**Who and why**
- A builder of transfer and packing stations needs a rodless air cylinder with a guided table, to shift loads along a machine bed.
- It supplies a large appliance maker that reopens prices every year. Price and downtime both count.

**Volume and cost**
- 6,000 a year of this bore size, over all strokes. Design the 1200 mm stroke first.
- Factory cost at that stroke: €130 or less.

**Performance**
- 20 mm bore, 1200 mm stroke.
- Theoretical thrust: 157 N at 0.5 MPa, 251 N at 0.8 MPa. Proof pressure: 1.2 MPa.
- Payload: 26 kg, table upward. Pitching moment from overhung loads: 9 N·m.
- Speed: up to 1000 mm/s.
- It stops 26 kg from 200 mm/s, and 1 kg from 1000 mm/s, without outside help. Faster heavy duty may use outside shock absorbers.
- Leakage: 0.5 normal litres a minute at most.
- Life: 3,000 km of travel. Guide play can be taken up on the machine.

**Limits**
- At most 1550 mm long, 80 mm wide and 55 mm high.
- At most 5.5 kg.

**Fits to**
- A flat machine face that supports it along its length; four fixing points 1391 × 45 mm apart, for M4 screws from above or M6 from below.
- Customer's load plate: four M5 screws, 50 mm along by 40 mm across.
- M5 air fittings. Both hoses must be able to arrive at one end.
- The customer's 4 mm round position switches, on either side.

**Environment**
- Indoors, 5 to 60 °C, with dust and light chips falling from above. Air filtered to 5 micron.

**Maker**
- A pneumatics firm with machining, assembly and pressure testing. Its suppliers cover sheet metal, rubber, forging, welding, plastics, powder metal, springs, sections, castings, gears, printing, plating and standard hardware.

**Design reasoning**

**Getting thrust out of a closed tube**

The bore gives 314 mm², so 0.5 MPa makes 157 N and 0.8 MPa makes 251 N. A 26 kg load weighs 255 N. With guide friction at 0.2 it takes 51 N, which leaves about 105 N at 0.5 MPa for seals and acceleration.

A piston rod is out at once: extended, it needs more than 2400 mm against the 1550 allowed. A magnetic coupling through a closed round tube seals perfectly, but needs separate guides. Two 16 mm steel rods 1300 mm long weigh 4.1 kg, which leaves 1.4 kg for everything else. I therefore take a slotted aluminium tube that is cylinder, guide and frame in one. A yoke passes through the slit and pulls the table. The price is a slit to seal, and some leakage.

Along the bore I need 1201 mm of travel, 130 mm of piston group, two spigots of 9.5 mm and two heads of 25 mm: 1400 mm between end faces. The half millimetre of overtravel at each end covers tolerances and the drive's play.

The slit leaves the tube's floor to hold the two halves together. At 0.8 MPa the pressure pushes them apart with 16 N per mm of length, 13.5 mm above the middle of a 7 mm floor. That gives 6 × 216 / 7² + 16 / 7 = 29 MPa, and 43 MPa at proof pressure. 6063-T6 yields at 170 MPa or more, so it carries this easily. How far the slit spreads has to be measured.

**Two strips that open and close**

Inside, a polyurethane belt closes the slit. Its underside completes the bore, and its ribs are 0.25 mm a side oversize, so they grip the slit when there is no pressure. A steel strip inside would need magnets to hold it up at rest. Polyurethane grows more than aluminium: about 127 × 10⁻⁶ × 1400 × 40 = 7 mm from 20 to 60 °C. I fit the belt with 10 mm of stretch.

Above it lies a stainless band, 8 × 0.15 mm, bonded to a soft backing that snaps into a groove. It rises 9 mm over the yoke. Its tightest bend has a radius of about 29 mm, so the stress is 193,000 × 0.15 / 58 = 500 MPa. Twice the thickness would double that, so the band stays thin.

The belt dips 9 mm and runs through the yoke's hollow sleeve, above the cut-away piston stems. Acetal separators part the strips, a small roller carries the band, and the wear rings lift the belt back to its seat.

**A guide that can be taken up**

A ground rail with a ball carriage would guide better. A 15 mm rail at about 1.5 kg/m adds 2 kg, and rail and carriage would eat a large part of €130. The cost aim decides for four moulded acetal bearings on wings of the tube itself. Each wing has a flat top and a 45° undercut.

Under 26 kg the pressure is 255 / (4 × 6.6 × 26) = 0.37 MPa. Under 9 N·m, with bearing centres 60 mm apart, each lifting bearing pulls 75 N. That is 106 N square to the undercut, or about 1.2 MPa over 3.4 × 26 mm. With the payload added, each bearing at the other end carries 64 + 75 = 139 N, or 0.8 MPa.

Fixed hooks would need a tight fit over an extruded section, and would loosen with wear. I make the far skirt and far hook one separate arm, which slides across the table on two 2 mm pins. Moved outward, it wedges its own hook under the far wing and draws the table's hook under the near one. Two springs bed the hooks, four M4 set screws are run up to the table, and two M3 screws lock the arm. One setting takes out side play, lift and roll.

The arm's hook is the most stressed piece of the guide. Its web is 5.9 mm thick, and the bar under the bearings hangs out beyond the bridge. With a bar 7.9 mm deep I estimate 96 MPa at 9 N·m once the bearings have run in, against about 110 MPa that anodised 6061-T6 stands in pulsating load. That is too thin, so I change two things. The bar is 8.6 mm deep; any more, and its sweep into the bridge would foul the bearings. In plain bending its upper edge then carries 52.6 MPa instead of 56.5, which brings the peak to 96 × 52.6 / 56.5 = 89 MPa. And the arm is painted like the heads, with its hook left bare. Bare 6061-T6 stands about 97 MPa in reversed load and breaks at 310, so in pulsating load it stands about 2 / (1 / 97 + 1 / 310) = 148 MPa. The milled surface takes something off that, so the hook still needs a fatigue test. If the hook breaks, an overhung load can tip the table off the tube.

**Keeping guide loads off the pistons**

A yoke bolted to the table would make bore and guide fight each other. Instead a loose sintered coupler, 16 × 22 mm, sits in a notch of the yoke and a pocket of the table. It has 0.1 mm of play in each along the stroke, and 0.5 mm of float in the table sideways and upward. It drives the table over 5.5 × 3.7 = 20 mm², so 251 N gives 12 MPa.

The drive lies 17.7 mm above the bore axis, which tips the piston group with 4.4 N·m. The wear rings stand 97.5 mm apart and take 46 N each. They are 19.85 mm across and the pistons 19.2, so no metal touches the bore.

**Air from one end, and a soft stop**

An outside pipe to the far head would be exposed and add width. Two 4 mm passages in the tube do the job, and cross drillings let either head feed both chambers. At 1000 mm/s the 2.9 mm link in the right head sees 314 / 6.6 = 48 m/s, so full speed through M5 fittings needs a test.

At each end a seal in the piston slides over a hollow brass ring for about 15 mm. The trapped air leaves past an adjustable needle. With 0.36 kg of moving parts, 26 kg at 200 mm/s carries 0.53 J and 1 kg at 1000 mm/s carries 0.68 J. Stopping 0.7 J against 157 N of thrust takes 157 + 0.7 / 0.015 = 204 N on average, or 0.71 MPa on the area round the ring. The piston then rests on the spigot. Steel stoppers in the table's ends serve outside shock absorbers.

**What changes with the stroke**

Only the tube and the strips do. At 6,000 a year over all strokes, the other pieces pay for tools:
- Tube, heads, table and arm are extruded, sawn and milled. The tube is pressed with a web across its slit, which is milled open afterwards.
- The yoke is die cast with draft, then its bore is reamed and its notch milled square.
- Pistons, cushion rings and needles are turned.
- Bearings, separators, wear rings, clamps and covers are moulded.
- Coupler and stoppers are pressed powder, so they have no undercuts along the press.

O-rings, screws, pins, retaining rings, magnets and one sealing ball are bought. There is no wiring inside; each side of the tube has a groove for the customer's switches, and a magnet sits in each skirt.

**Putting it together and getting back in**

The pistons are pinned into the yoke, the belt is threaded through, and coupler, roller and band go on top. The table, with arm, bearings and end covers fitted, drops over the coupler, and the whole carriage slides into the greased tube. The arm is set, then the heads go on with three M3 screws each. The belt is pulled taut and clamped. The band is clamped at one end, stroked flat, and clamped at the other. Guide play is set from the table's side, and both strips are released at the heads.

**Check against the brief**

Release waits for the fatigue test of the arm's hook, and for the other open points below.

- Stroke: met, nominally 1201 mm at the piston and 1200.8 at the table after the coupler's play, which leaves 0.8 mm for tolerances.
- Thrust: met, 157 and 251 N theoretical.
- Proof pressure: stress is low; sealing to be tested.
- Payload 26 kg: met on bearing pressure at rest, 0.8 MPa with the full moment added, where acetal bears about 7. Sliding isn't shown: at 1000 mm/s that makes 0.8 MPa·m/s, and dry acetal stands about 0.1. Heat and wear under grease have to be worked out; if they are too high, the bearings must be longer or of a better sliding plastic. At air pressures near 0.2 MPa little thrust would be left to move this payload.
- Moment 9 N·m: to be tested, because of the arm.
- Speed and stopping: to be tested. Full load at full speed is 13 J, far beyond the cushions, and needs outside absorbers.
- Leakage: to be tested; I expect up to 0.3 normal litres a minute.
- Life of 3,000 km: to be tested over 2.5 million strokes, for wear of the bearings and fatigue of the band at 500 MPa. Play adjustment: met, by up to 0.6 mm at each wing.
- Size: met, 1401.8 mm over the belt clamps, 72 wide, 46 high, against 1550, 80 and 55.
- Mass: met, 4.95 kg of 5.5.
- Fixing points, load threads, ports and hoses at one end: met.
- Switches: the grooves fit; the magnets' field is to be tested.
- Heat and cold: to be tested. At 60 °C about 3 mm of the belt's stretch is left, before any creep; if creep takes that, the belt must be fitted with more. At 5 °C the stretch grows to about 13 mm. Dust: to be tested.
- Cost: not costed. Pieces, tools and assembly have to be priced against the €130.

design.py (build123d, millimetres) builds the pieces and their assembly, and ends with product, the parts list, where each made piece names the folder of its shop programs. Its other words: bodies: what moves as one, the first standing still; joins: how the copies of a body hold; joints: a tree, each at 0 in the pose drawn; holds_by: the pair that keeps a setting, or hand, or load; stops: copies that meet at the end of a range; couples: gears, screws, belts and cables; order: each copy with the way it comes from, and how far; show: about six seconds of the product at work; bends: pressed aside as the other moves; in_place: wound, tied or threaded where it sits; carries: the load of its use; yearly: how many are made in a year; spec: the ratings, loads, sizes and flows of such a product; drives: what moves each axis; tools: tool points with their payload. Part 1 of 2:

FILE: design.py
"""Rodless air cylinder with a slide-bearing guide and centralised piping: 20 mm bore, 1200 mm stroke."""

from collections import namedtuple
from math import asin, degrees, pi, radians, sqrt, tan

from build123d import *


# Whole cylinder
BORE = 20
STROKE = 1200
OVERTRAVEL = 0.5  # at each end, so that no cylinder falls short of its stroke
LENGTH = 1400
AXIS_Z = 17  # piston axis above the base
TABLE_X = 35
WORKING_MPA, HIGHEST_MPA = 0.5, 0.8
DRAFT, LEAST_DRAFT = 1, 0.6

# Head covers; x runs inward from the end face
HEAD_L, HEAD_W, HEAD_H, HEAD_R = 25, 60, 33.5, 0.4
SPIGOT_D, SPIGOT_L = BORE - 0.2, 9.5
RECESS_D, RECESS_H = 16, 0.5  # keeps the bypass open and lets air onto a piston that rests on the spigot
GASKET_X, GASKET_ROOT_D, GASKET_GROOVE_W = 30, 17.6, 2  # groove for an O-ring 17 x 1.5
MOUNT_X, MOUNT_Y, MOUNT_D, MOUNT_CBORE_D, MOUNT_CBORE_H = 4.5, 22.5, 4.8, 7.5, 4.5
MOUNT_THREAD_L = 12  # M6 from below
PORT_X, UPPER_PORT_Z, LOWER_PORT_Z = 12.5, 21.5, 11.5  # ports take M5 x 0.8 fittings
MIDDLE_PORT_Z, OFFSET_PORT_Y, OFFSET_PORT_Z = 19.5, 12, 14.5
PORT_THREAD_L, PLUG_L, PLUG_SUNK = 7.5, 5, 1
GALLERY_D, GALLERY_Z = 3, 21  # upper gallery, low in its port to pass under the head screws
FEED_D, LINK_D, BALL_D, BYPASS_D, BYPASS_Y = 4, 2.9, 3, 2, 6.5  # inner drillings
NEEDLE_X, NEEDLE_BORE_D, NEEDLE_BORE_Y, NEEDLE_THREAD_L, NEEDLE_CHAMBER_Y, NEEDLE_SEAT_D = 19.5, 6, 20, 8, 5, 2.5
PASSAGE_SEAT_D, BOTTOM_SEAT_D, SEAT_H = 7.2, 8.4, 1.1  # O-ring seats at the passages and the bottom ports
HEAD_SCREWS = [(-10, 25.2), (10, 25.2), (0, 3.9)]  # y, z of the M3 screws
HEAD_SCREW_L, HEAD_CBORE_H = 25, 4.5
CAP_D, CAP_L, CAP_BEAD = 6, 1.5, 0.15  # soft flush caps keep the faces over head and cover screws plain; an awl lifts them
WINDOW_W, WINDOW_LOW, WINDOW_HIGH, WINDOW_R = 9.5, 25.6, 30.8, 0.3  # way of belt and band through the head
NECK_W, LEDGE_Z, LEDGE_T, LEDGE_ROOT_Z = 5, 29.3, 0.5, 26.5  # two ledges in the window carry the belt clamp
FUNNEL_Y, FUNNEL_Z, FUNNEL_R = 3.5, 29.8, 1.9  # leads both strips into the window
CLAMP_W, CLAMP_LOW, CLAMP_HIGH, CLAMP_T = 10.5, 25.5, 32, 0.9
CLAMP_L, TONGUE_W, BARBS, BARB_L, BARB_H = 21, 8.8, 4, 3.5, 0.5
BAND_SCREW_Y, BAND_SCREW_M, BAND_SCREW_L = 3.2, 2, 2.5  # set screws under the head plate, one over each ledge
PLATE_W, PLATE_T, PLATE_Z, PLATE_GAP = 20, 1, 33, 0.8
PLATE_PEG_Y, PLATE_PEG_D, PLATE_PEG_BORE, PLATE_PEG_L, PLATE_RELIEF = 7.5, 3.5, 1.8, 2.2, 0.2
PEG_TIGHT, PEG_SNUG, PEG_RIB = 0.04, 0.01, 0.12  # how far a fixed peg's core, a removable one's, and the ribs stand over the hole, a side
PEG_FLOAT = 0.2  # how far the head plate's diamond peg can shift toward or away from the round one
PRY_W, PRY_L, PRY_H = 4, 3.5, 0.8  # notch for a screwdriver under the head plate

# Cylinder tube
TUBE_L, TUBE_W, TUBE_H, TUBE_R = LENGTH - 2 * HEAD_L, 58, 33.5, 0.4
LIP_Y, LIP_Z, UNDERCUT = 20, 30, 3  # each wing is undercut at 45 degrees beneath its lip
RIDGE_Y, RIDGE_Z = 8.7, 30.5
FOOT_Y, FOOT_H, WAIST_Y, WAIST_LOW, WAIST_HIGH = 27.5, 3, 24, 4, 13
SWITCH_Z, SWITCH_MOUTH = 18, 3.4
SWITCH_Y, SWITCH_D = 26.4, 4.3  # groove for a 4 mm round auto switch
ENTRY_L, ENTRY_W, ENTRY_R = 30, 4.5, 10  # at both ends its mouth is opened, so that a switch goes in from the side
RELIEF_IN, RELIEF_OUT, RELIEF_H = 5, 12, 1  # shallow grooves in the table's top and the tube's base
SLIT_W, BAND_SEAT_Z, STEP_Y, STEP_Z, SEAT_W, SEAT_TOP_Z = 4, 29.8, 2.9, 28.3, 7.9, 27.4
PASSAGE_Y, PASSAGE_Z, PASSAGE_D = 16, LOWER_PORT_Z, 4  # air passages from head to head
TUBE_THREAD_L, BORE_LEAD = 8, 0.5

# Seal belt and dust band
BELT_W, BELT_WEB_Z, BELT_RIB_Z, BELT_RIB_T, BELT_GRIP = 8.4, 28.2, 29.6, 0.7, 0.25
BELT_DIP, BELT_REACH, BELT_R = 9, 54, 120  # its way under the yoke
STRIP_L = STROKE + 200  # the belt is stretched by 10 mm against warm running, clamped, and its tails are trimmed; drawn without stretch or tails
BAND_W = 8
BAND_T, BACKING_T, BACKING_W, BAND_PLAY = 0.15, 0.5, 8.8, 0.1
SNAP_T, SNAP_Z, BEAD_H, BEAD_Z, BEAD_RAMP = 0.5, 28.4, 0.35, 29, 0.5  # the backing's two snap lips and their beads
MOUTH_LEAD, GROOVE_R = 0.35, 0.3  # the band's groove has a flared mouth and round edges
BAND_RISE, BAND_REACH, BAND_R = 9, 45, 87  # its way over the roller
BAND_Z = BAND_SEAT_Z + BACKING_T

# Piston group; x runs from the middle of the table
PISTON_END = (TUBE_L - STROKE) / 2 - OVERTRAVEL - SPIGOT_L
PISTON_D, STEM_D, STEM_X, RAMP_PLAY, FLAT_Z = 19.2, 14, 14, 0.6, 5.8
SEAL_X, SEAL_GROOVE_W, SEAL_ROOT_D, SEAL_L, SEAL_BASE, SEAL_LIP_T, SEAL_SQUEEZE = 57.5, 4.5, 14, 4, 1.4, 0.9, 0.3
CUSHION_D, CUSHION_BORE_D, CUSHION_L, CUSHION_SEAT_L, CUSHION_NOSE = 6, 4, 20, 8, 3
POCKET_D, POCKET_L, CUSHION_GROOVE_D, CUSHION_GROOVE_W, CUSHION_LAND = 8, 21, 11, 3, 1.2
CUSHION_SEAL_D, CUSHION_SEAL_L, CUSHION_LIP_D, VENTS, VENT_W, VENT_H = 10.2, 2.4, 5.6, 6, 1.8, 0.6
COLLAR_X, RING_SEAT_D, RING_D, RING_END_PLAY, RING_SLIT = 55.5, 16.4, BORE - 0.15, 0.1, 1
SHOE_W, SHOE_R, SHOE_CROWN_R, SHOE_SUNK = 9.4, 38, 9, 0.02  # the top of the wear ring, which lifts the belt
YOKE_END, YOKE_D, YOKE_OPEN_Z = 42, 18.6, 22
FIN_END, FIN_T, CREST_W, CREST_Z, CREST_PLAY = 24, 3.4, 7, 31, 0.6
PIN_X, PIN_D, PIN_L = 30, 3, 18
SEPARATOR_L, KEEL_T, PEG_Z, PEG_D, PEG_L = 7, 2.2, 32.6, 2, 3
COUPLER_L, COUPLER_W, COUPLER_R, COUPLER_Z, COUPLER_T, COUPLER_LEAD = 16, 22, 3, 32.5, 4.3, 0.3
ROLLER_D, ROLLER_W, SHAFT_D, SHAFT_L = 6, 5.6, 2, 16
ROLLER_Z = BAND_SEAT_Z + BAND_RISE - ROLLER_D / 2

# Slide table
TABLE_L, TABLE_W, TABLE_H, SKIRT_Y, SKIRT_Z = 100, 72, 46, 30, 23
LOAD_X, LOAD_Y, LOAD_THREAD_L = 25, 20, 7.5  # four M5 for the load
TOP_LIP_Z = 42.5  # the adjusting arm's bead lies under this lip
BELLY_Y, BELLY_Z, TUNNEL_W, TUNNEL_Z, LEG_PLAY = 10, 31.5, 10.5, 40.3, 0.7
COUPLER_PLAY, COUPLER_FLOAT = 0.1, 0.5  # along the stroke; sideways and upward
BEARING_L, BEARING_T, BEARING_Y, BEARING_LEAD, BEARING_LEAD_L = 30, 1.5, 27, 0.4, 2
BEARING_PLAY = 0.02  # the grease film on the wings' tops and undercuts, as set by the adjusting arm
LIP_PLAY = 0.6  # the bearings stand clear of the wings' upright lips, so that only the undercuts wedge
LUG_W, LUG_L, LUG_H, LUG_PLAY = 3, 4, 2, 0.3  # holds a near bearing in a notch of the table
CEILING_Z = TUBE_H + BEARING_PLAY + BEARING_T
MAGNET_D, MAGNET_L, MAGNET_PLAY = 4, 6, 0.1  # a rod in each skirt's edge, poled along the stroke: 7 mT or more at the switch

# Adjusting arm: the far skirt and the far hook in one piece, which slides across the table on two pins.
# Moved outward, it wedges its own hook under the far wing and pushes the table's hook under the near one.
# The backup springs bed both hooks, the adjusting screws are run up to the table, and the arm screws lock them at 0.5 N m.
KNOB_D, KNOB_PLAY, ARM_GAP, ARM_SHOULDER_Z = 4, 0.3, 0.5, 40.2
BAR_Y, BAR_Z, BRIDGE_LOW, BRIDGE_HIGH, BRIDGE_PLAY, BRIDGE_RELIEF_D, BRIDGE_POCKET_R = 12, 31.2, 34.2, 38.5, 0.5, 5, 3  # a higher bar would sweep into the far bearings
BAR_ROOT_R, BRIDGE_ROOT_R = 2.5, 1.5  # where the hook's web runs into the bar, and into the bridge's underside
ARM_SCREW_Z = 37.7  # the screws lie on the line of the hook's load
ARM_SCREW_X, ARM_SCREW_L, ARM_CBORE_D, ARM_CBORE_H = 35.5, 8, 6, 3.2
ADJUST_M, ADJUST_L, ADJUST_SPREAD = 4, 5, 6.5  # flat-point set screws, one on either side of each arm screw
ARM_PIN_D, ARM_PIN_L, ARM_PIN_SUNK, ARM_PIN_BORE = 2, 12, 6.5, 2.05
ARM_PIN_X, ARM_PIN_Z = 18.5, 38.1  # 1.5 diameters from the bridge's pocket and from the bearings' ceiling
SPRING_X, SPRING_Z, SPRING_D, SPRING_WIRE, SPRING_COILS, SPRING_L, SPRING_FREE_L = 24, 38.3, 4.5, 0.45, 3, 4, 6.5

# End covers; x runs outward from the face that they bear on
COVER_T, COVER_W, COVER_TOP, COVER_PLAY = 5, 58, 45.5, 1
STOPPER_W, STOPPER_H, STOPPER_Z, FLANGE_W, FLANGE_T, STOPPER_PLAY = 10, 6, 40, 20, 2.5, 0.25  # its steel face lies flush in the cover
COVER_POCKETS, COVER_POCKET_H = [(17.6, 27, 2.6), (14.5, 32, 4.5), (8.5, 34, 2.6), (13.8, 40, 3.5), (25.7, 40, 2.6)], 2.5  # y, z, diameter
COVER_SCREW_Y, COVER_SCREW_Z, COVER_SCREW_L, COVER_THREAD_L = 20, 40, 6, 5.5  # two M3 button screws a cover
SPACER_D, SPACER_BORE, SPACER_L, SPACER_PLAY = 4.4, 3.2, 1.8, 0.3  # the screws clamp through these
SCRAPER_X, SCRAPER_T, SCRAPER_SLOT, SCRAPER_W, SCRAPER_TOP, SCRAPER_SQUEEZE = 2.5, 1.8, 1.6, BACKING_W, 34, 0.3
COVER_X = TABLE_L / 2 - COVER_T

# Cushion needle; its sizes run outward from the tip
NEEDLE_OPEN, NEEDLE_LIFT = 0.8, 2  # how far it stands off its seat, and how far it can
NEEDLE_M, NEEDLE_TIP_D, NEEDLE_CONE_L, NEEDLE_STEM_D, NEEDLE_RELIEF_D = 5, 1.8, 4, 3.2, 3.8
NEEDLE_THREAD_FROM, NEEDLE_THREAD_TO, NEEDLE_HEAD_FROM, NEEDLE_L = 10.5, 16.5, 18, 23.5
NEEDLE_GROOVE_AT, NEEDLE_GROOVE_W, NEEDLE_ROOT_D, NEEDLE_SLOT_W, NEEDLE_SLOT_H = 19.2, 1.4, 4.3, 1, 1.2
RETAINER_T = 0.3

TAP_DRILL = {2: 1.6, 3: 2.5, 4: 3.3, 5: 4.2, 6: 5}
PITCH = {2: 0.4, 3: 0.5, 4: 0.7, 5: 0.8, 6: 1}
M3_CLEARANCE = 3.4
POINT = tan(radians(90 - 118 / 2))  # length of a drill's point for each mm of radius
NEEDLE_SHUT_Y = NEEDLE_CHAMBER_Y - (TAP_DRILL[NEEDLE_M] - NEEDLE_SEAT_D) / 2 * POINT - NEEDLE_CONE_L * (NEEDLE_SEAT_D - NEEDLE_TIP_D) / (NEEDLE_STEM_D - NEEDLE_TIP_D)
BELT_EDGE_Z, SEAT_EDGE_Z = [AXIS_Z + sqrt(BORE**2 - width**2) / 2 for width in (BELT_W, SEAT_W)]
LOW = (Align.CENTER, Align.CENTER, Align.MIN)
HIGH = (Align.CENTER, Align.CENTER, Align.MAX)
X, Y, Z = Vector(1, 0, 0), Vector(0, 1, 0), Vector(0, 0, 1)

Drilling = namedtuple("Drilling", "at along d depth tap tap_depth", defaults=(0, 0))


def tapped(at, along, size, thread, depth=None):
    """A metric coarse thread in a hole that is two pitches deeper, unless its depth is given."""
    return Drilling(at, along, TAP_DRILL[size], depth or thread + 2 * PITCH[size], size, thread)


def drill(holes):
    """Cuts drillings, with their points and threads, from the part that is being built."""
    for hole in holes:
        r = hole.d / 2
        mouth = [(0, -1), (hole.tap / 2, -1), (hole.tap / 2, hole.tap_depth), (r, hole.tap_depth)] if hole.tap else [(0, -1), (r, -1)]
        across = X if hole.along.X == 0 else Y
        side = Plane(hole.at, x_dir=across, z_dir=across.cross(hole.along))
        revolve(outline([*mouth, (r, hole.depth), (0, hole.depth + r * POINT)], side), Axis(hole.at, hole.along), mode=Mode.SUBTRACT)


def outline(points, plane=Plane.XY, radius=0):
    """A closed outline on a plane, with its corners rounded if a radius is given."""
    with BuildSketch(plane) as sketch:
        with BuildLine():
            Polyline(points, close=True)
        make_face()
        if radius:
            fillet(sketch.vertices(), radius)
    return sketch.sketch


def flipped(points):
    """The other half of a symmetric section, in the order that carries its outline on."""
    return [(-y, z) for y, z in reversed(points)]


def ribbed_peg(d, length, core):
    """A peg along z for a hole of this diameter; its four ribs are crushed as it goes in. With a core under size it is a diamond peg, ribbed only along x."""
    r = d / 2
    with BuildPart() as part:
        with BuildSketch():
            RegularPolygon(r + PEG_RIB, 4)
            if core < 0:
                Rectangle(2 * d, r, mode=Mode.INTERSECT)
            Circle(r + core)
        extrude(amount=length)
        revolve(outline([(r - 0.3, length), (r + 0.2, length), (r + 0.2, length - 0.8)], Plane.XZ), mode=Mode.SUBTRACT)
    return part.part


def relief(face, way):
    """One shallow groove in a face, from the middle outward."""
    return [(RELIEF_IN, face), (RELIEF_IN, face + way * RELIEF_H), (RELIEF_OUT, face + way * RELIEF_H), (RELIEF_OUT, face)]


def round_wing(gap, short, more=0):
    """A line that keeps a gap from a wing's top and undercut, and more from its lip; it ends short of the channel's floor."""
    run, off, lip = UNDERCUT - short / sqrt(2), gap / sqrt(2), gap + more
    return [(LIP_Y - lip, TUBE_H + gap), (LIP_Y - lip, LIP_Z + lip - gap * sqrt(2)), (LIP_Y + run - off, LIP_Z - run - off)]


def leg(gap, play, more=0):
    """A leg that reaches into a guide channel: round the wing, along the floor, and up the ridge's slope."""
    *upper, (y, z) = round_wing(gap, play, more)
    slope = RIDGE_Y + RIDGE_Z + play * sqrt(2)
    across = (y + z - slope) / 2
    return [*upper, (y, z), (y - across, z - across), (slope - BELLY_Z, BELLY_Z)]


def swerve(height, reach, radius):
    """A strip leaves its seat over two arcs a side: the angle of each, and the radius of the outer one."""
    both = (reach**2 + height**2) / (2 * height)
    return degrees(asin(reach / both)), both - radius


def arc_z(x, top, radius):
    """Height of an arc at x; a negative radius sags."""
    return top - radius + radius * sqrt(1 - (x / radius) ** 2)


def strip(section, z, height, reach, radius, length):
    """A strip along the tube that swerves round the piston group: up if height is positive, else down."""
    way = 1 if height > 0 else -1
    angle, outer = swerve(abs(height), reach, radius)
    with BuildPart() as part:
        start = section.moved(Pos(TABLE_X - reach, 0, 0))
        end = section.moved(Pos(TABLE_X + reach, 0, 0))
        first = Axis((TABLE_X - reach, 0, z + way * outer), (0, -way, 0))
        middle = Axis((TABLE_X, 0, z + height - way * radius), (0, way, 0))
        last = Axis((TABLE_X + reach, 0, z + way * outer), (0, way, 0))
        extrude(start, length / 2 + TABLE_X - reach, dir=-X)
        revolve(start, first, angle)
        revolve(start.rotate(first, angle), middle, 2 * angle)
        revolve(end, last, angle)
        extrude(end, length / 2 - TABLE_X - reach, dir=X)
    return part.part


# ---------------------------------------------------------------- tube and strips


def tube_section():
    floor = (LIP_Y + UNDERCUT + LIP_Z - UNDERCUT - RIDGE_Y - RIDGE_Z) / 2
    half = [
        *relief(0, 1),
        (FOOT_Y, 0), (FOOT_Y, FOOT_H), (WAIST_Y, WAIST_LOW), (WAIST_Y, WAIST_HIGH), (TUBE_W / 2, WAIST_HIGH),
        (TUBE_W / 2, TUBE_H), (LIP_Y, TUBE_H), (LIP_Y, LIP_Z), (LIP_Y + UNDERCUT, LIP_Z - UNDERCUT),
        (LIP_Y + UNDERCUT - floor, LIP_Z - UNDERCUT - floor), (RIDGE_Y, RIDGE_Z),
    ]
    slit = [(SEAT_W / 2, SEAT_EDGE_Z), (STEP_Y, SEAT_TOP_Z), (STEP_Y, STEP_Z), (SLIT_W / 2, STEP_Z), (SLIT_W / 2, RIDGE_Z)]
    # The band's groove has a channel for each snap lip, behind a catch with a ramp on both sides
    catch, floor_z = BACKING_W / 2 + BAND_PLAY, SNAP_Z - BAND_PLAY
    groove = [
        (catch - 2 * SNAP_T, BAND_SEAT_Z), (catch - SNAP_T - BAND_PLAY, floor_z), (catch + BEAD_H, floor_z), (catch + BEAD_H, BEAD_Z),
        (catch, BEAD_Z + BEAD_RAMP), (catch, BAND_SEAT_Z), (catch + 2 * MOUTH_LEAD, 2 * RIDGE_Z - BAND_SEAT_Z),
    ]
    with BuildSketch() as sketch:
        add(outline(half + flipped(half), radius=TUBE_R))
        add(outline(slit + flipped(slit)), mode=Mode.SUBTRACT)
        add(outline(groove + flipped(groove), radius=GROOVE_R), mode=Mode.SUBTRACT)
        with Locations((0, AXIS_Z)):
            Circle(BORE / 2, mode=Mode.SUBTRACT)
        with Locations((-PASSAGE_Y, PASSAGE_Z), (PASSAGE_Y, PASSAGE_Z)):
            Circle(PASSAGE_D / 2, mode=Mode.SUBTRACT)
        with Locations((-SWITCH_Y, SWITCH_Z), (SWITCH_Y, SWITCH_Z)):
            Circle(SWITCH_D / 2, mode=Mode.SUBTRACT)
        with Locations((-TUBE_W / 2, SWITCH_Z), (TUBE_W / 2, SWITCH_Z)):
            Rectangle(TUBE_W - 2 * SWITCH_Y, SWITCH_MOUTH, mode=Mode.SUBTRACT)
    return Plane.YZ * sketch.sketch


TUBE_HOLES = [tapped((end * TUBE_L / 2, y, z), X * -end, 3, TUBE_THREAD_L) for end in (-1, 1) for y, z in HEAD_SCREWS]


def make_cylinder_tube():
    with BuildPart() as part:
        extrude(tube_section(), TUBE_L / 2, both=True)
        # Lead-ins for the piston seals and the gaskets
        with Locations(*[Plane((end * TUBE_L / 2, 0, AXIS_Z), z_dir=X * -end) for end in (-1, 1)]):
            Cone(BORE / 2 + BORE_LEAD, BORE / 2 - BORE_LEAD, 2 * BORE_LEAD, align=LOW, mode=Mode.SUBTRACT)
        with BuildSketch(Plane.XY.offset(SWITCH_Z)):
            with GridLocations(TUBE_L, 2 * (SWITCH_Y + ENTRY_R), 2, 2):
                SlotCenterToCenter(2 * ENTRY_L, 2 * ENTRY_R)
        extrude(amount=ENTRY_W / 2, both=True, mode=Mode.SUBTRACT)
        drill(TUBE_HOLES)
    return part.part


def belt_section():
    """Drawn free. The underside completes the bore; lips press on the seats, ledges meet the steps, and splayed ribs grip the slit."""
    rib = SLIT_W / 2 - 0.05
    half = [
        (BELT_W / 2, BELT_EDGE_Z), (STEP_Y + 0.25, SEAT_TOP_Z - 0.25), (rib, SEAT_TOP_Z + 0.15), (STEP_Y - 0.2, STEP_Z - 0.55), (STEP_Y - 0.2, STEP_Z),
        (rib, STEP_Z), (SLIT_W / 2 + BELT_GRIP, BELT_RIB_Z - 0.4), (rib, BELT_RIB_Z), (rib - BELT_RIB_T / 2, BELT_RIB_Z), (rib - BELT_RIB_T, BELT_WEB_Z),
    ]
    with BuildSketch(Plane.YZ) as sketch:
        with BuildLine():
            Polyline(half + flipped(half))
            ThreePointArc((-BELT_W / 2, BELT_EDGE_Z), (0, AXIS_Z + BORE / 2), half[0])
        make_face()
    return sketch.sketch


def make_seal_belt():
    return strip(belt_section(), BELT_WEB_Z, -BELT_DIP, BELT_REACH, BELT_R, STRIP_L)


def band_section():
    with BuildSketch(Plane.YZ) as sketch:
        with Locations((0, BAND_Z + BAND_T / 2)):
            Rectangle(BAND_W, BAND_T)
    return sketch.sketch


def make_dust_band():
    return strip(band_section(), BAND_SEAT_Z, BAND_RISE, BAND_REACH, BAND_R, STRIP_L)


def backing_section():
    """A lip hangs from each edge. Its bead has a ramp above and below, so the greased lip bends inward, both to leave the groove and to snap back."""
    edge = BACKING_W / 2
    half = [
        (edge, BAND_Z), (edge, BEAD_Z + BEAD_RAMP), (edge + BEAD_H, BEAD_Z), (edge, SNAP_Z),
        (edge - SNAP_T + BAND_PLAY, SNAP_Z), (edge - SNAP_T, BAND_SEAT_Z),
    ]
    return outline(half + flipped(half), Plane.YZ)


def make_band_backing():
    """Soft polyurethane under the band, trimmed back where the band is clamped."""
    return strip(backing_section(), BAND_SEAT_Z, BAND_RISE, BAND_REACH, BAND_R, TUBE_L)


# ---------------------------------------------------------------- head covers


def head_section():
    """The block with the bed of its plate, and the window, whose floor carries the spigot on."""
    bed, side, neck = PLATE_W / 2 + PLATE_GAP, WINDOW_W / 2, NECK_W / 2
    half = [(HEAD_W / 2, 0), (HEAD_W / 2, HEAD_H)]
    window = [(side, WINDOW_LOW), (side, LEDGE_ROOT_Z), (neck, LEDGE_Z - LEDGE_T), (neck, LEDGE_Z), (side, LEDGE_Z), (side, WINDOW_HIGH)]
    with BuildSketch() as sketch:
        add(outline(half + flipped(half), radius=HEAD_R))
        with Locations((0, HEAD_H)):
            Rectangle(2 * bed, 2 * (HEAD_H - PLATE_Z), mode=Mode.SUBTRACT)
        add(outline(window + flipped(window), radius=WINDOW_R), mode=Mode.SUBTRACT)
        with Locations((0, AXIS_Z)):
            Circle(SPIGOT_D / 2)
    return Plane.YZ * sketch.sketch


def pry_notch(hand):
    """It opens on the side of the head that faces +x."""
    return Vector(HEAD_L if hand > 0 else 0, hand * PLATE_PEG_Y, PLATE_Z)


def head_ports(hand):
    """The M5 ports that are plugged as delivered, as mouth and direction. The left head's side ports take the hoses."""
    ends = [((0, 0, MIDDLE_PORT_Z), X), ((0, -hand * OFFSET_PORT_Y, OFFSET_PORT_Z), X)]
    bottom = [((NEEDLE_X, -hand * PASSAGE_Y, SEAT_H), Z), ((PORT_X, hand * PASSAGE_Y, SEAT_H), Z)]
    sides = [((PORT_X, HEAD_W / 2, z), -Y) for z in ((UPPER_PORT_Z,) if hand > 0 else (UPPER_PORT_Z, LOWER_PORT_Z))]
    return ends + bottom + sides


def head_holes(hand):
    """Drillings by the face that they enter.

    The upper and the middle port, the cushion ring and the passage at +y are joined; so are the
    lower and the offset port and the passage at -y. Either head thus feeds both chambers.
    """
    left = hand > 0
    side, way = -hand * HEAD_W / 2, Y * hand
    spigot = HEAD_L + SPIGOT_L
    inner = [
        Drilling((spigot, 0, AXIS_Z), -X, FEED_D, spigot - PORT_X + 1),
        Drilling((spigot, hand * BYPASS_Y, AXIS_Z), -X, BYPASS_D, spigot - NEEDLE_X),
        Drilling((HEAD_L, hand * PASSAGE_Y, PASSAGE_Z), -X, PASSAGE_D, HEAD_L - PORT_X),
        Drilling((HEAD_L, -hand * PASSAGE_Y, PASSAGE_Z), -X, PASSAGE_D, HEAD_L - (PORT_X if left else NEEDLE_X)),
    ]
    end = [tapped((0, y, z), X, 5, PORT_THREAD_L, PORT_X + 1.5) for y, z in ((0, MIDDLE_PORT_Z), (-hand * OFFSET_PORT_Y, OFFSET_PORT_Z))]
    end += [Drilling((0, y, z), X, M3_CLEARANCE, HEAD_L + 1) for y, z in HEAD_SCREWS]
    ports = [
        tapped((PORT_X, side, UPPER_PORT_Z), way, 5, PORT_THREAD_L),
        Drilling((PORT_X, side, GALLERY_Z), way, GALLERY_D, HEAD_W / 2),
        tapped((PORT_X, side, LOWER_PORT_Z), way, 5, PORT_THREAD_L, HEAD_W / 2 + (2 - OFFSET_PORT_Y if left else PASSAGE_Y)),
    ]
    back = [
        tapped((NEEDLE_X, -side, AXIS_Z), -way, NEEDLE_M, HEAD_W / 2 - NEEDLE_BORE_Y + NEEDLE_THREAD_L, HEAD_W / 2 - NEEDLE_CHAMBER_Y),
        Drilling((NEEDLE_X, -side, AXIS_Z), -way, NEEDLE_SEAT_D, HEAD_W / 2 - 1),
    ]
    if left:
        back += [tapped((PORT_X, -side, UPPER_PORT_Z), -way, 5, PORT_THREAD_L), Drilling((PORT_X, -side, GALLERY_Z), -way, GALLERY_D, HEAD_W / 2)]
    else:
        inner += [Drilling((HEAD_L, PASSAGE_Y, GALLERY_Z), -X, LINK_D, HEAD_L - PORT_X)]
    bottom = [tapped((x, y, 0), Z, 5, PORT_THREAD_L + SEAT_H, GALLERY_Z if y > 0 else PASSAGE_Z) for x, y in ((NEEDLE_X, -hand * PASSAGE_Y), (PORT_X, hand * PASSAGE_Y))]
    bottom += [tapped((MOUNT_X, y, 0), Z, 6, MOUNT_THREAD_L) for y in (-MOUNT_Y, MOUNT_Y)]
    top = [Drilling((MOUNT_X, y, HEAD_H), -Z, MOUNT_D, HEAD_H - MOUNT_THREAD_L) for y in (-MOUNT_Y, MOUNT_Y)]
    top += [tapped((PORT_X, y, PLATE_Z), -Z, BAND_SCREW_M, PLATE_Z - WINDOW_HIGH + 0.8, PLATE_Z - WINDOW_HIGH + 0.9) for y in (-BAND_SCREW_Y, BAND_SCREW_Y)]
    top += [Drilling((PORT_X, y, PLATE_Z), -Z, PLATE_PEG_D, PLATE_PEG_L + 0.5) for y in (-PLATE_PEG_Y, PLATE_PEG_Y)]
    return {"inner": inner, "end": end, "ports": ports, "back": back, "bottom": bottom, "top": top}


def head_cover(hand):
    """hand is 1 for the left head, whose side ports face its own -y, and -1 for the right."""
    holes = head_holes(hand)
    with BuildPart() as part:
        extrude(head_section(), HEAD_L, dir=X)
        with BuildSketch(Plane.YZ.offset(HEAD_L)):
            with Locations((0, FUNNEL_Z)):
                SlotCenterToCenter(2 * FUNNEL_Y, 2 * FUNNEL_R)
        extrude(amount=0.1 - FUNNEL_R, taper=45, mode=Mode.SUBTRACT)
        with BuildSketch(Plane(pry_notch(hand))):
            SlotOverall(2 * PRY_L, PRY_W)
        extrude(amount=-PRY_H, mode=Mode.SUBTRACT)
        with Locations(Plane((HEAD_L, 0, AXIS_Z), z_dir=X)):
            Cylinder(SPIGOT_D / 2, SPIGOT_L, align=LOW)
        chamfer(part.edges().group_by(Axis.X)[-1], 0.5)
        with BuildSketch(Plane.YZ.offset(GASKET_X)):
            with Locations((0, AXIS_Z)):
                Circle(BORE / 2)
                Circle(GASKET_ROOT_D / 2, mode=Mode.SUBTRACT)
        extrude(amount=GASKET_GROOVE_W, mode=Mode.SUBTRACT)
        with Locations(Plane((HEAD_L + SPIGOT_L, 0, AXIS_Z), z_dir=X)):
            Cylinder(RECESS_D / 2, RECESS_H, align=HIGH, mode=Mode.SUBTRACT)
            Cylinder(CUSHION_D / 2, CUSHION_SEAT_L, align=HIGH, mode=Mode.SUBTRACT)
        with Locations(*[Plane((HEAD_L, y, PASSAGE_Z), z_dir=X) for y in (-PASSAGE_Y, PASSAGE_Y)]):
            Cylinder(PASSAGE_SEAT_D / 2, SEAT_H, align=HIGH, mode=Mode.SUBTRACT)
        with Locations(*[Plane((0, y, z), z_dir=X) for y, z in HEAD_SCREWS]):
            Cylinder(CAP_D / 2, HEAD_CBORE_H, align=LOW, mode=Mode.SUBTRACT)
        with Locations((MOUNT_X, -MOUNT_Y, HEAD_H), (MOUNT_X, MOUNT_Y, HEAD_H)):
            Cylinder(MOUNT_CBORE_D / 2, MOUNT_CBORE_H, align=HIGH, mode=Mode.SUBTRACT)
        with Locations(*[hole.at for hole in holes["bottom"] if hole.tap == 5]):
            Cylinder(BOTTOM_SEAT_D / 2, SEAT_H, align=LOW, mode=Mode.SUBTRACT)
        with Locations(Plane((NEEDLE_X, hand * NEEDLE_BORE_Y, AXIS_Z), z_dir=Y * hand)):
            Cylinder(NEEDLE_BORE_D / 2, HEAD_W / 2, align=LOW, mode=Mode.SUBTRACT)
        for face in holes.values():
            drill(face)
    return part.part


def make_head_cover_left():
    return head_cover(1)


def make_head_cover_right():
    return head_cover(-1)


def make_head_plate():
    """Its hollow pegs grip mainly by their ribs, so a screwdriver in the head's notch lifts it off the band screws."""
    with BuildPart() as part:
        Box(HEAD_L, PLATE_W, PLATE_T, align=LOW)
        # A round peg locates it, and a diamond peg keeps it from turning; it fits either way round
        for y, core in ((-PLATE_PEG_Y, PEG_SNUG), (PLATE_PEG_Y, -PEG_FLOAT)):
            with Locations(Plane((0, y, 0), x_dir=X, z_dir=-Z)):
                add(ribbed_peg(PLATE_PEG_D, PLATE_PEG_L, core))
                Cylinder(PLATE_PEG_BORE / 2 + min(core, 0), PLATE_PEG_L, align=LOW, mode=Mode.SUBTRACT)
        # Room over the band screws
        with BuildSketch():
            SlotCenterToCenter(2 * BAND_SCREW_Y, BAND_SCREW_M + 1, rotation=90)
        extrude(amount=PLATE_RELIEF, mode=Mode.SUBTRACT)
    return part.part


def make_screw_cap():
    """Drawn free; its bead is squeezed in the counterbore."""
    r = CAP_D / 2
    with BuildPart() as part:
        revolve(outline([(0, 0), (0, r), (CAP_L / 2, r + CAP_BEAD), (CAP_L, r - 0.3), (CAP_L, 0)]), Axis.X)
    return part.part


def make_belt_clamp():
    """A head that closes the window, a tongue that lies on the ledges under the band, and a barbed keel.

    The barbs slide in over the taut belt and bite when it pulls back; the head then bears on the end face.
    The band screws press band and tongue onto the ledges, so the soft belt takes none of their load.
    """
    half, first = TONGUE_W / 2, BARB_L / 2
    tongue = [(0, half), (CLAMP_L - 2, half), (CLAMP_L, half - 0.6)]
    barbs = [(first + k * BARB_L + run, BELT_WEB_Z - drop) for k in range(BARBS) for run, drop in ((0, 0), (0.1, BARB_H), (0.4, BARB_H))]
    keel = [(0, BELT_WEB_Z), *barbs, (first + BARBS * BARB_L, BELT_WEB_Z), (CLAMP_L, LEDGE_Z), (0, LEDGE_Z)]
    with BuildPart() as part:
        with Locations((-CLAMP_T / 2, 0, CLAMP_LOW)):
            Box(CLAMP_T, CLAMP_W, CLAMP_HIGH - CLAMP_LOW, align=LOW)
        extrude(outline(tongue + [(x, -y) for x, y in reversed(tongue)], Plane.XY.offset(LEDGE_Z)), BAND_Z - LEDGE_Z, dir=Z)
        extrude(outline(keel, Plane.XZ), KEEL_T / 2, both=True)
    return part.part


CUSHION_RING = [
    (-CUSHION_SEAT_L, CUSHION_D / 2 - 0.15), (0.6 - CUSHION_SEAT_L, CUSHION_D / 2 + 0.02),
    (CUSHION_L - CUSHION_NOSE, CUSHION_D / 2 + 0.02), (CUSHION_L, CUSHION_D / 2 - 0.5),
]


def make_cushion_ring():
    with BuildPart() as part:
        revolve(outline([(-CUSHION_SEAT_L, CUSHION_BORE_D / 2), *CUSHION_RING, (CUSHION_L, CUSHION_BORE_D / 2)]), Axis.X)
    return part.part


NEEDLE_HEAD_D = NEEDLE_BORE_D - 0.1
NEEDLE = [
    (0, NEEDLE_TIP_D / 2), (NEEDLE_CONE_L, NEEDLE_STEM_D / 2), (NEEDLE_THREAD_FROM - 0.9, NEEDLE_STEM_D / 2), (NEEDLE_THREAD_FROM, NEEDLE_M / 2),
    (NEEDLE_HEAD_FROM, NEEDLE_M / 2), (NEEDLE_HEAD_FROM + 0.5, NEEDLE_HEAD_D / 2), (NEEDLE_L, NEEDLE_HEAD_D / 2),
]
NEEDLE_GROOVES = [(NEEDLE_THREAD_TO, NEEDLE_HEAD_FROM - NEEDLE_THREAD_TO, NEEDLE_RELIEF_D), (NEEDLE_GROOVE_AT, NEEDLE_GROOVE_W, NEEDLE_ROOT_D)]


def make_cushion_needle():
    with BuildPart() as part:
        revolve(outline([(0, 0), *NEEDLE, (NEEDLE_L, 0)]), Axis.X)
        for at, width, root in NEEDLE_GROOVES:
            revolve(outline([(at, root / 2), (at + width, root / 2), (at + width, NEEDLE_BORE_D), (at, NEEDLE_BORE_D)]), Axis.X, mode=Mode.SUBTRACT)
        with Locations((NEEDLE_L, 0, 0)):
            Box(2 * NEEDLE_SLOT_H, NEEDLE_BORE_D, NEEDLE_SLOT_W, mode=Mode.SUBTRACT)
    return part.part


# ---------------------------------------------------------------- piston group

CREST_R = BAND_R - CREST_PLAY
CREST_TOP = BAND_SEAT_Z + BAND_RISE - CREST_PLAY
PIN_HOLES = [Drilling((x, -YOKE_D / 2, AXIS_Z), Y, PIN_D, YOKE_D + 1) for x in (-PIN_X, PIN_X)]
PEG_HOLES = [Drilling((end * FIN_END, 0, PEG_Z), X * -end, PEG_D, PEG_L + 0.5) for end in (-1, 1)]


def yoke_casting(stock=0):
    """A sleeve for the pistons, a fin that passes the slit, and a crest under the band; parted at y = 0."""
    with BuildPart() as part:
        with Locations(Plane((0, 0, AXIS_Z), z_dir=X)):
            Cylinder(YOKE_D / 2, 2 * YOKE_END)
        # The sleeve's ends are open on top, where the belt comes down
        for end in (-1, 1):
            opening = [(end * FIN_END, YOKE_OPEN_Z), (end * (YOKE_END + 1), YOKE_OPEN_Z), (end * (YOKE_END + 1), CREST_Z), (end * FIN_END, CREST_Z)]
            extrude(outline(opening, Plane.XZ), YOKE_D / 2, both=True, taper=-DRAFT, mode=Mode.SUBTRACT)
        with BuildSketch(Plane.XZ):
            with Locations((0, (YOKE_OPEN_Z + 1 + CREST_Z + 1) / 2)):
                Rectangle(2 * FIN_END, CREST_Z - YOKE_OPEN_Z)
        extrude(amount=FIN_T / 2, both=True, taper=DRAFT)
        with BuildSketch(Plane.XZ):
            with Locations((0, CREST_Z)):
                Rectangle(2 * FIN_END, BAND_RISE, align=(Align.CENTER, Align.MIN))
            with Locations((0, CREST_TOP - CREST_R)):
                Circle(CREST_R, mode=Mode.INTERSECT)
        extrude(amount=CREST_W / 2, both=True, taper=DRAFT)
        # Notch for the coupler; it is cast with draft and milled square
        lean = tan(radians(DRAFT)) * CREST_W if stock else 0
        for y, more in ((-CREST_W, lean), (0, 0), (CREST_W, lean)):
            with BuildSketch(Plane.XZ.offset(y)):
                with Locations((0, COUPLER_Z + stock - more)):
                    Rectangle(COUPLER_L + COUPLER_PLAY - 2 * (stock - more), BAND_RISE, align=(Align.CENTER, Align.MIN))
        loft(ruled=True, mode=Mode.SUBTRACT)
    return part.part


def make_piston_yoke():
    with BuildPart() as part:
        add(yoke_casting())
        with Locations(Plane((0, 0, AXIS_Z), z_dir=X)):
            Cylinder(STEM_D / 2, 2 * YOKE_END, mode=Mode.SUBTRACT)
        drill(PIN_HOLES + PEG_HOLES)
    return part.part


SEAT_TAPER = (COLLAR_X - YOKE_END) * tan(radians(LEAST_DRAFT))  # the wear ring's seat follows the draft of its bore
PISTON = [
    (STEM_X, STEM_D / 2 - 0.6), (STEM_X + 1, STEM_D / 2 - 0.02), (YOKE_END, STEM_D / 2 - 0.02), (YOKE_END, RING_SEAT_D / 2),
    (COLLAR_X, RING_SEAT_D / 2 + SEAT_TAPER), (COLLAR_X, PISTON_D / 2 - 0.3), (COLLAR_X + 0.5, PISTON_D / 2), (PISTON_END - 1, PISTON_D / 2), (PISTON_END, PISTON_D / 2 - 0.5),
]
RAMP_R = BELT_R + BELT_WEB_Z - BELT_EDGE_Z + RAMP_PLAY
RAMP_Z = BELT_WEB_Z - BELT_DIP + BELT_R - AXIS_Z  # centre of the ramp's arc, above the piston axis
PISTON_PIN_HOLE = Drilling((PIN_X, -STEM_D / 2, 0), Y, PIN_D, STEM_D + 1)
CUSHION_GROOVE_X = PISTON_END - CUSHION_LAND - CUSHION_GROOVE_W


def make_piston():
    with BuildPart() as part:
        revolve(outline([(STEM_X, 0), *PISTON, (PISTON_END, 0)]), Axis.X)
        with BuildSketch(Plane.YZ.offset(SEAL_X)):
            Circle(BORE / 2)
            Circle(SEAL_ROOT_D / 2, mode=Mode.SUBTRACT)
        extrude(amount=SEAL_GROOVE_W, mode=Mode.SUBTRACT)
        with Locations(Plane.YZ.offset(CUSHION_GROOVE_X)):
            Cylinder(CUSHION_GROOVE_D / 2, CUSHION_GROOVE_W, align=LOW, mode=Mode.SUBTRACT)
        # A ramp that stays clear of the belt, and a flat that keeps the wear ring from turning
        with BuildSketch(Plane.XZ):
            with Locations((0, RAMP_Z)):
                Circle(RAMP_R)
            with Locations((0, FLAT_Z)):
                Rectangle(COLLAR_X, BORE, align=(Align.MIN, Align.MIN))
        extrude(amount=BORE / 2, both=True, mode=Mode.SUBTRACT)
        drill([Drilling((PISTON_END, 0, 0), -X, POCKET_D, POCKET_L), PISTON_PIN_HOLE])
    return part.part


RING_FROM, RING_TO = YOKE_END + RING_END_PLAY, COLLAR_X - RING_END_PLAY


def ring_seat():
    """The wear ring's bore: a slight taper with a flat on top."""
    with BuildPart() as part:
        for x, more in ((YOKE_END, 0), (COLLAR_X, SEAT_TAPER)):
            with BuildSketch(Plane.YZ.offset(x)):
                Circle(RING_SEAT_D / 2 + more)
                with Locations((0, FLAT_Z + more)):
                    Rectangle(BORE, BORE, align=(Align.CENTER, Align.MIN), mode=Mode.SUBTRACT)
        loft(ruled=True)
    return part.part


def make_wear_ring():
    """A slit ring with a straight outside. Its top is a crowned shoe that lifts the belt to its seat by the thick middle, and leaves the lips free."""
    top = RING_D / 2 - SHOE_SUNK
    with BuildSketch(Plane.YZ.offset(BELT_REACH)) as belt_way:
        with Locations((0, top)):
            Rectangle(SHOE_W, BORE / 2)
        with Locations((0, top - SHOE_CROWN_R)):
            Circle(SHOE_CROWN_R, mode=Mode.SUBTRACT)
    with BuildPart() as part:
        with Locations(Plane.YZ.offset(RING_FROM)):
            Cylinder(RING_D / 2, RING_TO - RING_FROM, align=LOW)
        chamfer(part.edges().filter_by(GeomType.CIRCLE), 0.3)
        add(ring_seat(), mode=Mode.SUBTRACT)
        revolve(belt_way.sketch, Axis((BELT_REACH, 0, top - SHOE_R), -Y), 25, mode=Mode.SUBTRACT)
        extrude(belt_way.sketch, COLLAR_X - BELT_REACH, dir=X, mode=Mode.SUBTRACT)
        extrude(outline([(0, 0), (-RING_SLIT, -BORE), (RING_SLIT, -BORE)], Plane.YZ), COLLAR_X, dir=X, mode=Mode.SUBTRACT)
    return part.part


def make_piston_seal():
    """A cup seal whose lips face the pressure and touch only at their ends, drawn free."""
    inner, outer, knee = SEAL_ROOT_D / 2, BORE / 2, SEAL_L - 1
    lips = [
        (0, inner), (0, outer - 0.3), (knee, outer - 0.15), (SEAL_L, outer + SEAL_SQUEEZE), (SEAL_L, outer + SEAL_SQUEEZE - SEAL_LIP_T),
        (knee, outer - 0.15 - SEAL_LIP_T), (SEAL_BASE, outer - 0.3 - SEAL_LIP_T), (SEAL_BASE, inner + SEAL_LIP_T),
        (SEAL_L, inner - SEAL_SQUEEZE + SEAL_LIP_T), (SEAL_L, inner - SEAL_SQUEEZE), (SEAL_BASE, inner),
    ]
    with BuildPart() as part:
        revolve(outline(lips), Axis.X)
    return part.part


def make_cushion_seal():
    """A floating seal that works as a check valve, drawn free.

    Trapped air presses its flat back on the wall of the groove. Supply air from the pocket pushes it
    off that wall, and passes round its outside and through the vents in its face.
    """
    lip, outer, end = CUSHION_LIP_D / 2, CUSHION_SEAL_D / 2, CUSHION_SEAL_L
    with BuildPart() as part:
        revolve(outline([(0, lip + 0.6), (0.7, lip), (1, lip), (end, lip + 0.9), (end, outer), (0, outer)]), Axis.X)
        with BuildSketch(Plane.YZ.offset(end)):
            with PolarLocations(POCKET_D / 2, VENTS):
                Rectangle(POCKET_D / 2, VENT_W)
        extrude(amount=-VENT_H, mode=Mode.SUBTRACT)
    return part.part


def make_belt_separator():
    """Its keel runs between the belt's ribs and its top under the band; it hugs the end of the fin."""
    tip = FIN_END + SEPARATOR_L

    def belt(x, above):
        return (x, arc_z(x, BELT_WEB_Z - BELT_DIP + above, above - BELT_R))

    def band(x):
        return (x, arc_z(x, BAND_SEAT_Z + BAND_RISE - 0.15, BAND_R - 0.15))

    over_ribs = BELT_RIB_Z - BELT_WEB_Z + 0.4
    with BuildPart() as part:
        extrude(outline([belt(FIN_END, over_ribs), belt(tip, over_ribs), (tip, CREST_Z), band(tip - 1.5), band(FIN_END)], Plane.XZ), FIN_T / 2, both=True)
        keel = [belt(FIN_END - 4, 0.15), belt(tip - 2, 0.15), belt(tip, over_ribs), (FIN_END, CREST_Z - 4), (FIN_END, AXIS_Z + STEM_D / 2 - 0.15), (FIN_END - 4, AXIS_Z + STEM_D / 2 - 0.15)]
        extrude(outline(keel, Plane.XZ), KEEL_T / 2, both=True)
        with Locations(Plane((FIN_END, 0, PEG_Z), x_dir=Y, z_dir=-X)):
            add(ribbed_peg(PEG_D, PEG_L, PEG_TIGHT))
    return part.part


SHAFT_BED_Z = ROLLER_Z - SHAFT_D / 2 - COUPLER_Z


def coupler_outlines():
    """Its outside, the roller's window and the shaft's bed."""
    sizes = (COUPLER_L, COUPLER_W, COUPLER_R), (ROLLER_D + 1.5, ROLLER_W + 0.4, 0.5), (SHAFT_D + 0.1, SHAFT_L + 0.4, 0.3)
    return [RectangleRounded(*size) for size in sizes]


def make_coupler():
    outside, window, bed = coupler_outlines()
    with BuildPart() as part:
        extrude(Pos(0, 0, COUPLER_LEAD) * outside, COUPLER_T - 2 * COUPLER_LEAD)
        # Lead-ins for the yoke's notch and the table's pocket; each ends in a small flat
        for z, way in ((COUPLER_LEAD, -1), (COUPLER_T - COUPLER_LEAD, 1)):
            for height, inset in ((z, 0.15), (z + way * COUPLER_LEAD, 0.15 + COUPLER_LEAD)):
                with BuildSketch(Plane.XY.offset(height)):
                    RectangleRounded(COUPLER_L - 2 * inset, COUPLER_W - 2 * inset, COUPLER_R - inset)
            loft(ruled=True)
        extrude(window, COUPLER_T, mode=Mode.SUBTRACT)
        extrude(Pos(0, 0, SHAFT_BED_Z) * bed, COUPLER_T, mode=Mode.SUBTRACT)
    return part.part


def make_guide_roller():
    with BuildPart() as part:
        Cylinder(ROLLER_D / 2, ROLLER_W)
        chamfer(part.edges().filter_by(GeomType.CIRCLE), 0.3)
        Hole(SHAFT_D / 2 + 0.1)
    return part.part


# ---------------------------------------------------------------- table


HOOK = leg(BEARING_PLAY + BEARING_T, LEG_PLAY, LIP_PLAY)


def table_section():
    """The near hook is part of the table; the far one belongs to the adjusting arm."""
    tunnel = [(TUNNEL_W / 2, BELLY_Z), (TUNNEL_W / 2, TUNNEL_Z)]
    top = relief(TABLE_H, -1)
    points = [
        *flipped(top), *top, (TABLE_W / 2, TABLE_H), (TABLE_W / 2, TOP_LIP_Z), (SKIRT_Y, TOP_LIP_Z), (SKIRT_Y, CEILING_Z), (BELLY_Y, CEILING_Z), (BELLY_Y, BELLY_Z),
        *tunnel, *flipped(HOOK + tunnel), (-SKIRT_Y, CEILING_Z), (-SKIRT_Y, SKIRT_Z), (-TABLE_W / 2, SKIRT_Z), (-TABLE_W / 2, TABLE_H),
    ]
    return outline(points, Plane.YZ, TUBE_R)


ARM_Y = SKIRT_Y + ARM_GAP
BAR_END = COVER_X - 0.2
BRIDGE_END = BAR_END - BEARING_L
ARM_SCREW_XS, ARM_PIN_XS, SPRING_XS = [(-x, x) for x in (ARM_SCREW_X, ARM_PIN_X, SPRING_X)]
ADJUST_XS = [x + side * ADJUST_SPREAD for x in ARM_SCREW_XS for side in (-1, 1)]
SPRING_SEAT_D, SPRING_SEAT_H = SPRING_D + 0.3, SPRING_L - ARM_GAP
LOAD_HOLES = [tapped((x, y, TABLE_H), -Z, 5, LOAD_THREAD_L, LOAD_THREAD_L + 1.3) for x in (-LOAD_X, LOAD_X) for y in (-LOAD_Y, LOAD_Y)]
COVER_HOLES = [tapped((end * COVER_X, y, COVER_SCREW_Z), X * -end, 3, COVER_THREAD_L) for end in (-1, 1) for y in (-COVER_SCREW_Y, COVER_SCREW_Y)]
ARM_HOLES = [tapped((x, SKIRT_Y, ARM_SCREW_Z), -Y, 3, ARM_SCREW_L - 1.5) for x in ARM_SCREW_XS]
ARM_PIN_HOLES = [Drilling((x, SKIRT_Y, ARM_PIN_Z), -Y, ARM_PIN_D, ARM_PIN_SUNK + 1) for x in ARM_PIN_XS]
NOTCH_W = COVER_W + 0.2
DRIVE_POCKET = (COUPLER_L + COUPLER_PLAY, COUPLER_W + 2 * COUPLER_FLOAT, COUPLER_R)
DRIVE_POCKET_Z = COUPLER_Z + COUPLER_T + COUPLER_FLOAT
BRIDGE_POCKET = (2 * (BRIDGE_END + BRIDGE_PLAY), TABLE_W / 2 - BELLY_Y, BRIDGE_POCKET_R)
BRIDGE_POCKET_Y, BRIDGE_POCKET_Z = (TABLE_W / 2 + BELLY_Y) / 2, BRIDGE_HIGH + BRIDGE_PLAY

LUG_NOTCH_Z = CEILING_Z + LUG_H + 0.2
MAGNET_YS = (-(SKIRT_Y + TABLE_W / 2) / 2, (ARM_Y + TABLE_W / 2) / 2)
MAGNET_SEAT = (MAGNET_L + MAGNET_D + MAGNET_PLAY, MAGNET_D + MAGNET_PLAY)


def magnet_seat(y):
    with BuildSketch(Plane.XY.offset(SKIRT_Z)) as sketch:
        with Locations((0, y)):
            SlotOverall(*MAGNET_SEAT)
    extrude(sketch.sketch, MAGNET_D, mode=Mode.SUBTRACT)


def make_slide_table():
    with BuildPart() as part:
        extrude(table_section(), TABLE_L / 2, both=True)
        # The end covers are let into both ends
        with BuildSketch():
            with GridLocations(TABLE_L, 0, 2, 1):
                Rectangle(2 * COVER_T, NOTCH_W)
        extrude(amount=TABLE_H, mode=Mode.SUBTRACT)
        # Pocket that the coupler drives
        with BuildSketch():
            RectangleRounded(*DRIVE_POCKET)
        extrude(amount=DRIVE_POCKET_Z, mode=Mode.SUBTRACT)
        # Pocket for the bridge of the adjusting arm
        with BuildSketch():
            with Locations((0, BRIDGE_POCKET_Y)):
                RectangleRounded(*BRIDGE_POCKET)
        extrude(amount=BRIDGE_POCKET_Z, mode=Mode.SUBTRACT)
        # Notches for the near bearings' lugs
        with BuildSketch():
            with Locations((-COVER_X, -BEARING_Y), (COVER_X, -BEARING_Y)):
                SlotOverall(2 * LUG_L, LUG_W)
        extrude(amount=LUG_NOTCH_Z, mode=Mode.SUBTRACT)
        with Locations(*[Plane((x, SKIRT_Y, SPRING_Z), z_dir=Y) for x in SPRING_XS]):
            Cylinder(SPRING_SEAT_D / 2, SPRING_SEAT_H, align=HIGH, mode=Mode.SUBTRACT)
        magnet_seat(MAGNET_YS[0])
        drill(LOAD_HOLES + COVER_HOLES + ARM_HOLES + ARM_PIN_HOLES)
    return part.part


def arm_section():
    """The far skirt with its bead, a bridge over the wing, and a bar that hooks under it."""
    knob_y, knob_z = ARM_Y + KNOB_D / 2, TOP_LIP_Z - KNOB_D / 2 - KNOB_PLAY
    (web_y, _), corner, tip, heel, _ = HOOK
    skirt = [(ARM_Y, SKIRT_Z), (TABLE_W / 2, SKIRT_Z), (TABLE_W / 2, ARM_SHOULDER_Z), (knob_y, knob_z + 1), (ARM_Y, knob_z)]
    bar = [(ARM_Y, BRIDGE_HIGH), (BAR_Y, BRIDGE_HIGH), (BAR_Y, sum(heel) - BAR_Y), heel, tip, corner, (web_y, BRIDGE_LOW), (ARM_Y, BRIDGE_LOW)]
    with BuildSketch() as sketch:
        add(outline(skirt + bar))
        root, *others = sketch.vertices().sort_by_distance((web_y, BRIDGE_LOW))
        fillet(others, TUBE_R)
        fillet(sketch.vertices().sort_by_distance(root)[0], BRIDGE_ROOT_R)
        with Locations((knob_y, knob_z)):
            Circle(KNOB_D / 2)
    return Plane.YZ * sketch.sketch


ARM_T = TABLE_W / 2 - ARM_Y
ARM_DRILLINGS = [Drilling((x, TABLE_W / 2, ARM_SCREW_Z), -Y, M3_CLEARANCE, ARM_T + 0.5) for x in ARM_SCREW_XS]
ARM_DRILLINGS += [tapped((x, TABLE_W / 2, ARM_SCREW_Z), -Y, ADJUST_M, ARM_T + 1.5) for x in ADJUST_XS]
ARM_PIN_BORES = [Drilling((x, TABLE_W / 2, ARM_PIN_Z), -Y, ARM_PIN_BORE, ARM_T + 1.5) for x in ARM_PIN_XS]


def make_adjusting_arm():
    with BuildPart() as part:
        extrude(arm_section(), TABLE_L / 2, both=True)
        # The bridge stays only in the middle, between the far bearings, and its ends sweep into the bar
        with BuildSketch(Plane.XZ):
            with Locations((BRIDGE_END, BAR_Z)):
                RectangleRounded(TABLE_L / 2, TABLE_H - BAR_Z, BAR_ROOT_R, align=(Align.MIN, Align.MIN))
            mirror(about=Plane.YZ)
        extrude(amount=-ARM_Y, mode=Mode.SUBTRACT)
        # Its corners at the skirt are relieved
        with BuildSketch(Plane.XY.offset(BAR_Z)):
            with Locations((BRIDGE_END, ARM_Y)):
                Circle(BRIDGE_RELIEF_D / 2, align=(Align.CENTER, Align.MAX))
            mirror(about=Plane.YZ)
        extrude(amount=BRIDGE_HIGH + 1 - BAR_Z, mode=Mode.SUBTRACT)
        # The bar ends behind the end covers
        with BuildSketch():
            with Locations((BAR_END, 0)):
                Rectangle(TABLE_L / 2, TUBE_W, align=(Align.MIN, Align.CENTER))
            mirror(about=Plane.YZ)
        extrude(amount=TABLE_H, mode=Mode.SUBTRACT)
        # Seats of the screw heads, open at the top
        with BuildSketch(Plane.XZ.offset(-TABLE_W / 2)):
            with Locations(*[(x, ARM_SCREW_Z + ARM_CBORE_D / 2) for x in ARM_SCREW_XS]):
                SlotCenterToCenter(ARM_CBORE_D, ARM_CBORE_D, rotation=90)
        extrude(amount=ARM_CBORE_H, mode=Mode.SUBTRACT)
        magnet_seat(MAGNET_YS[1])
        drill(ARM_DRILLINGS + ARM_PIN_BORES)
    return part.part


def bearing_line(depth, reach, short=LEG_PLAY):
    """A line through a bearing, at this depth behind its running face, from the edge of its top leaf to the tip of its hook."""
    gap = BEARING_PLAY + depth
    return [(reach, TUBE_H + gap), *round_wing(gap, short, LIP_PLAY)]


def bearing(reach):
    """Runs on the top and the undercut of a wing, with a lead-in at each end; x runs from the table's end."""
    with BuildPart() as part:
        extrude(outline(bearing_line(0, reach) + bearing_line(BEARING_T, reach)[::-1], Plane.YZ), BEARING_L, dir=-X)
        fillet(part.edges().filter_by(Axis.X).group_by(Axis.Y)[0], TUBE_R + 0.2)
        for end, way in ((0, -1), (-BEARING_L, 1)):
            for x, depth in ((end, BEARING_LEAD), (end + 2 * way * BEARING_LEAD_L, -BEARING_LEAD)):
                with BuildSketch(Plane.YZ.offset(x)):
                    add(outline([*bearing_line(depth, TABLE_W / 2, -1), (TABLE_W / 2, SKIRT_Z)]))
            loft(ruled=True, mode=Mode.SUBTRACT)
    return part.part


def make_bearing_r():
    """A near bearing, on the table's own hook."""
    with BuildPart() as part:
        add(bearing(BEARING_Y))
        with BuildSketch(Plane.XY.offset(CEILING_Z - 1)):
            with Locations((0, BEARING_Y)):
                SlotOverall(2 * LUG_L - LUG_PLAY, LUG_W - LUG_PLAY)
            split(bisect_by=Plane.YZ, keep=Keep.BOTTOM)
        extrude(amount=LUG_H + 1)
    return part.part


def make_bearing_l():
    with BuildPart() as part:
        add(mirror(make_bearing_r(), Plane.XZ, mode=Mode.PRIVATE))
    return part.part


BEARING_S_Y = ARM_Y - 0.2


def make_bearing_s():
    """A far bearing. It lies on the arm's hook, shut in by bar, skirt, bridge and end cover, and moves with the arm under the table's ceiling."""
    return bearing(BEARING_S_Y)


def make_backup_spring():
    with BuildPart() as part:
        Cylinder(SPRING_D / 2, SPRING_L, align=LOW)
        Hole(SPRING_D / 2 - SPRING_WIRE)
    return part.part


COVER_HALF = [(COVER_W / 2, COVER_TOP), (COVER_W / 2, TUBE_H + COVER_PLAY), *leg(COVER_PLAY, COVER_PLAY)]


def make_end_cover():
    with BuildPart() as part:
        extrude(outline(COVER_HALF + flipped(COVER_HALF), Plane.YZ), COVER_T, dir=X, taper=DRAFT)
        # Window and seat of the stopper, and pockets that keep the wall even
        with Locations((0, 0, STOPPER_Z)):
            for depth, width in ((COVER_T, STOPPER_W), (FLANGE_T, FLANGE_W)):
                Box(2 * depth, width + 2 * STOPPER_PLAY, STOPPER_H + STOPPER_PLAY, mode=Mode.SUBTRACT)
        with BuildSketch(Plane.YZ):
            for y, z, d in COVER_POCKETS:
                with Locations((-y, z), (y, z)):
                    Circle(d / 2)
        extrude(amount=COVER_POCKET_H, mode=Mode.SUBTRACT)
        # Holes for spacer, screw head and cap, and the scraper's slot
        with Locations(*[Plane((COVER_T, y, COVER_SCREW_Z), z_dir=X) for y in (-COVER_SCREW_Y, COVER_SCREW_Y)]):
            CounterBoreHole((SPACER_D + SPACER_PLAY) / 2, CAP_D / 2, COVER_T - SPACER_L)
        with Locations((SCRAPER_X, 0, SCRAPER_TOP)):
            Box(SCRAPER_SLOT, SCRAPER_W, SCRAPER_TOP - BAND_Z, align=HIGH, mode=Mode.SUBTRACT)
    return part.part


def make_scraper():
    """Wipes the band and presses it back into its groove, over both snap lips."""
    lip, half = BAND_Z + BAND_T - SCRAPER_SQUEEZE, SCRAPER_T / 2
    with BuildPart() as part:
        extrude(outline([(-half, SCRAPER_TOP), (half, SCRAPER_TOP), (half, lip), (half - 0.6, lip), (-half, lip + 1)], Plane.XZ), SCRAPER_W / 2, both=True)
    return part.part
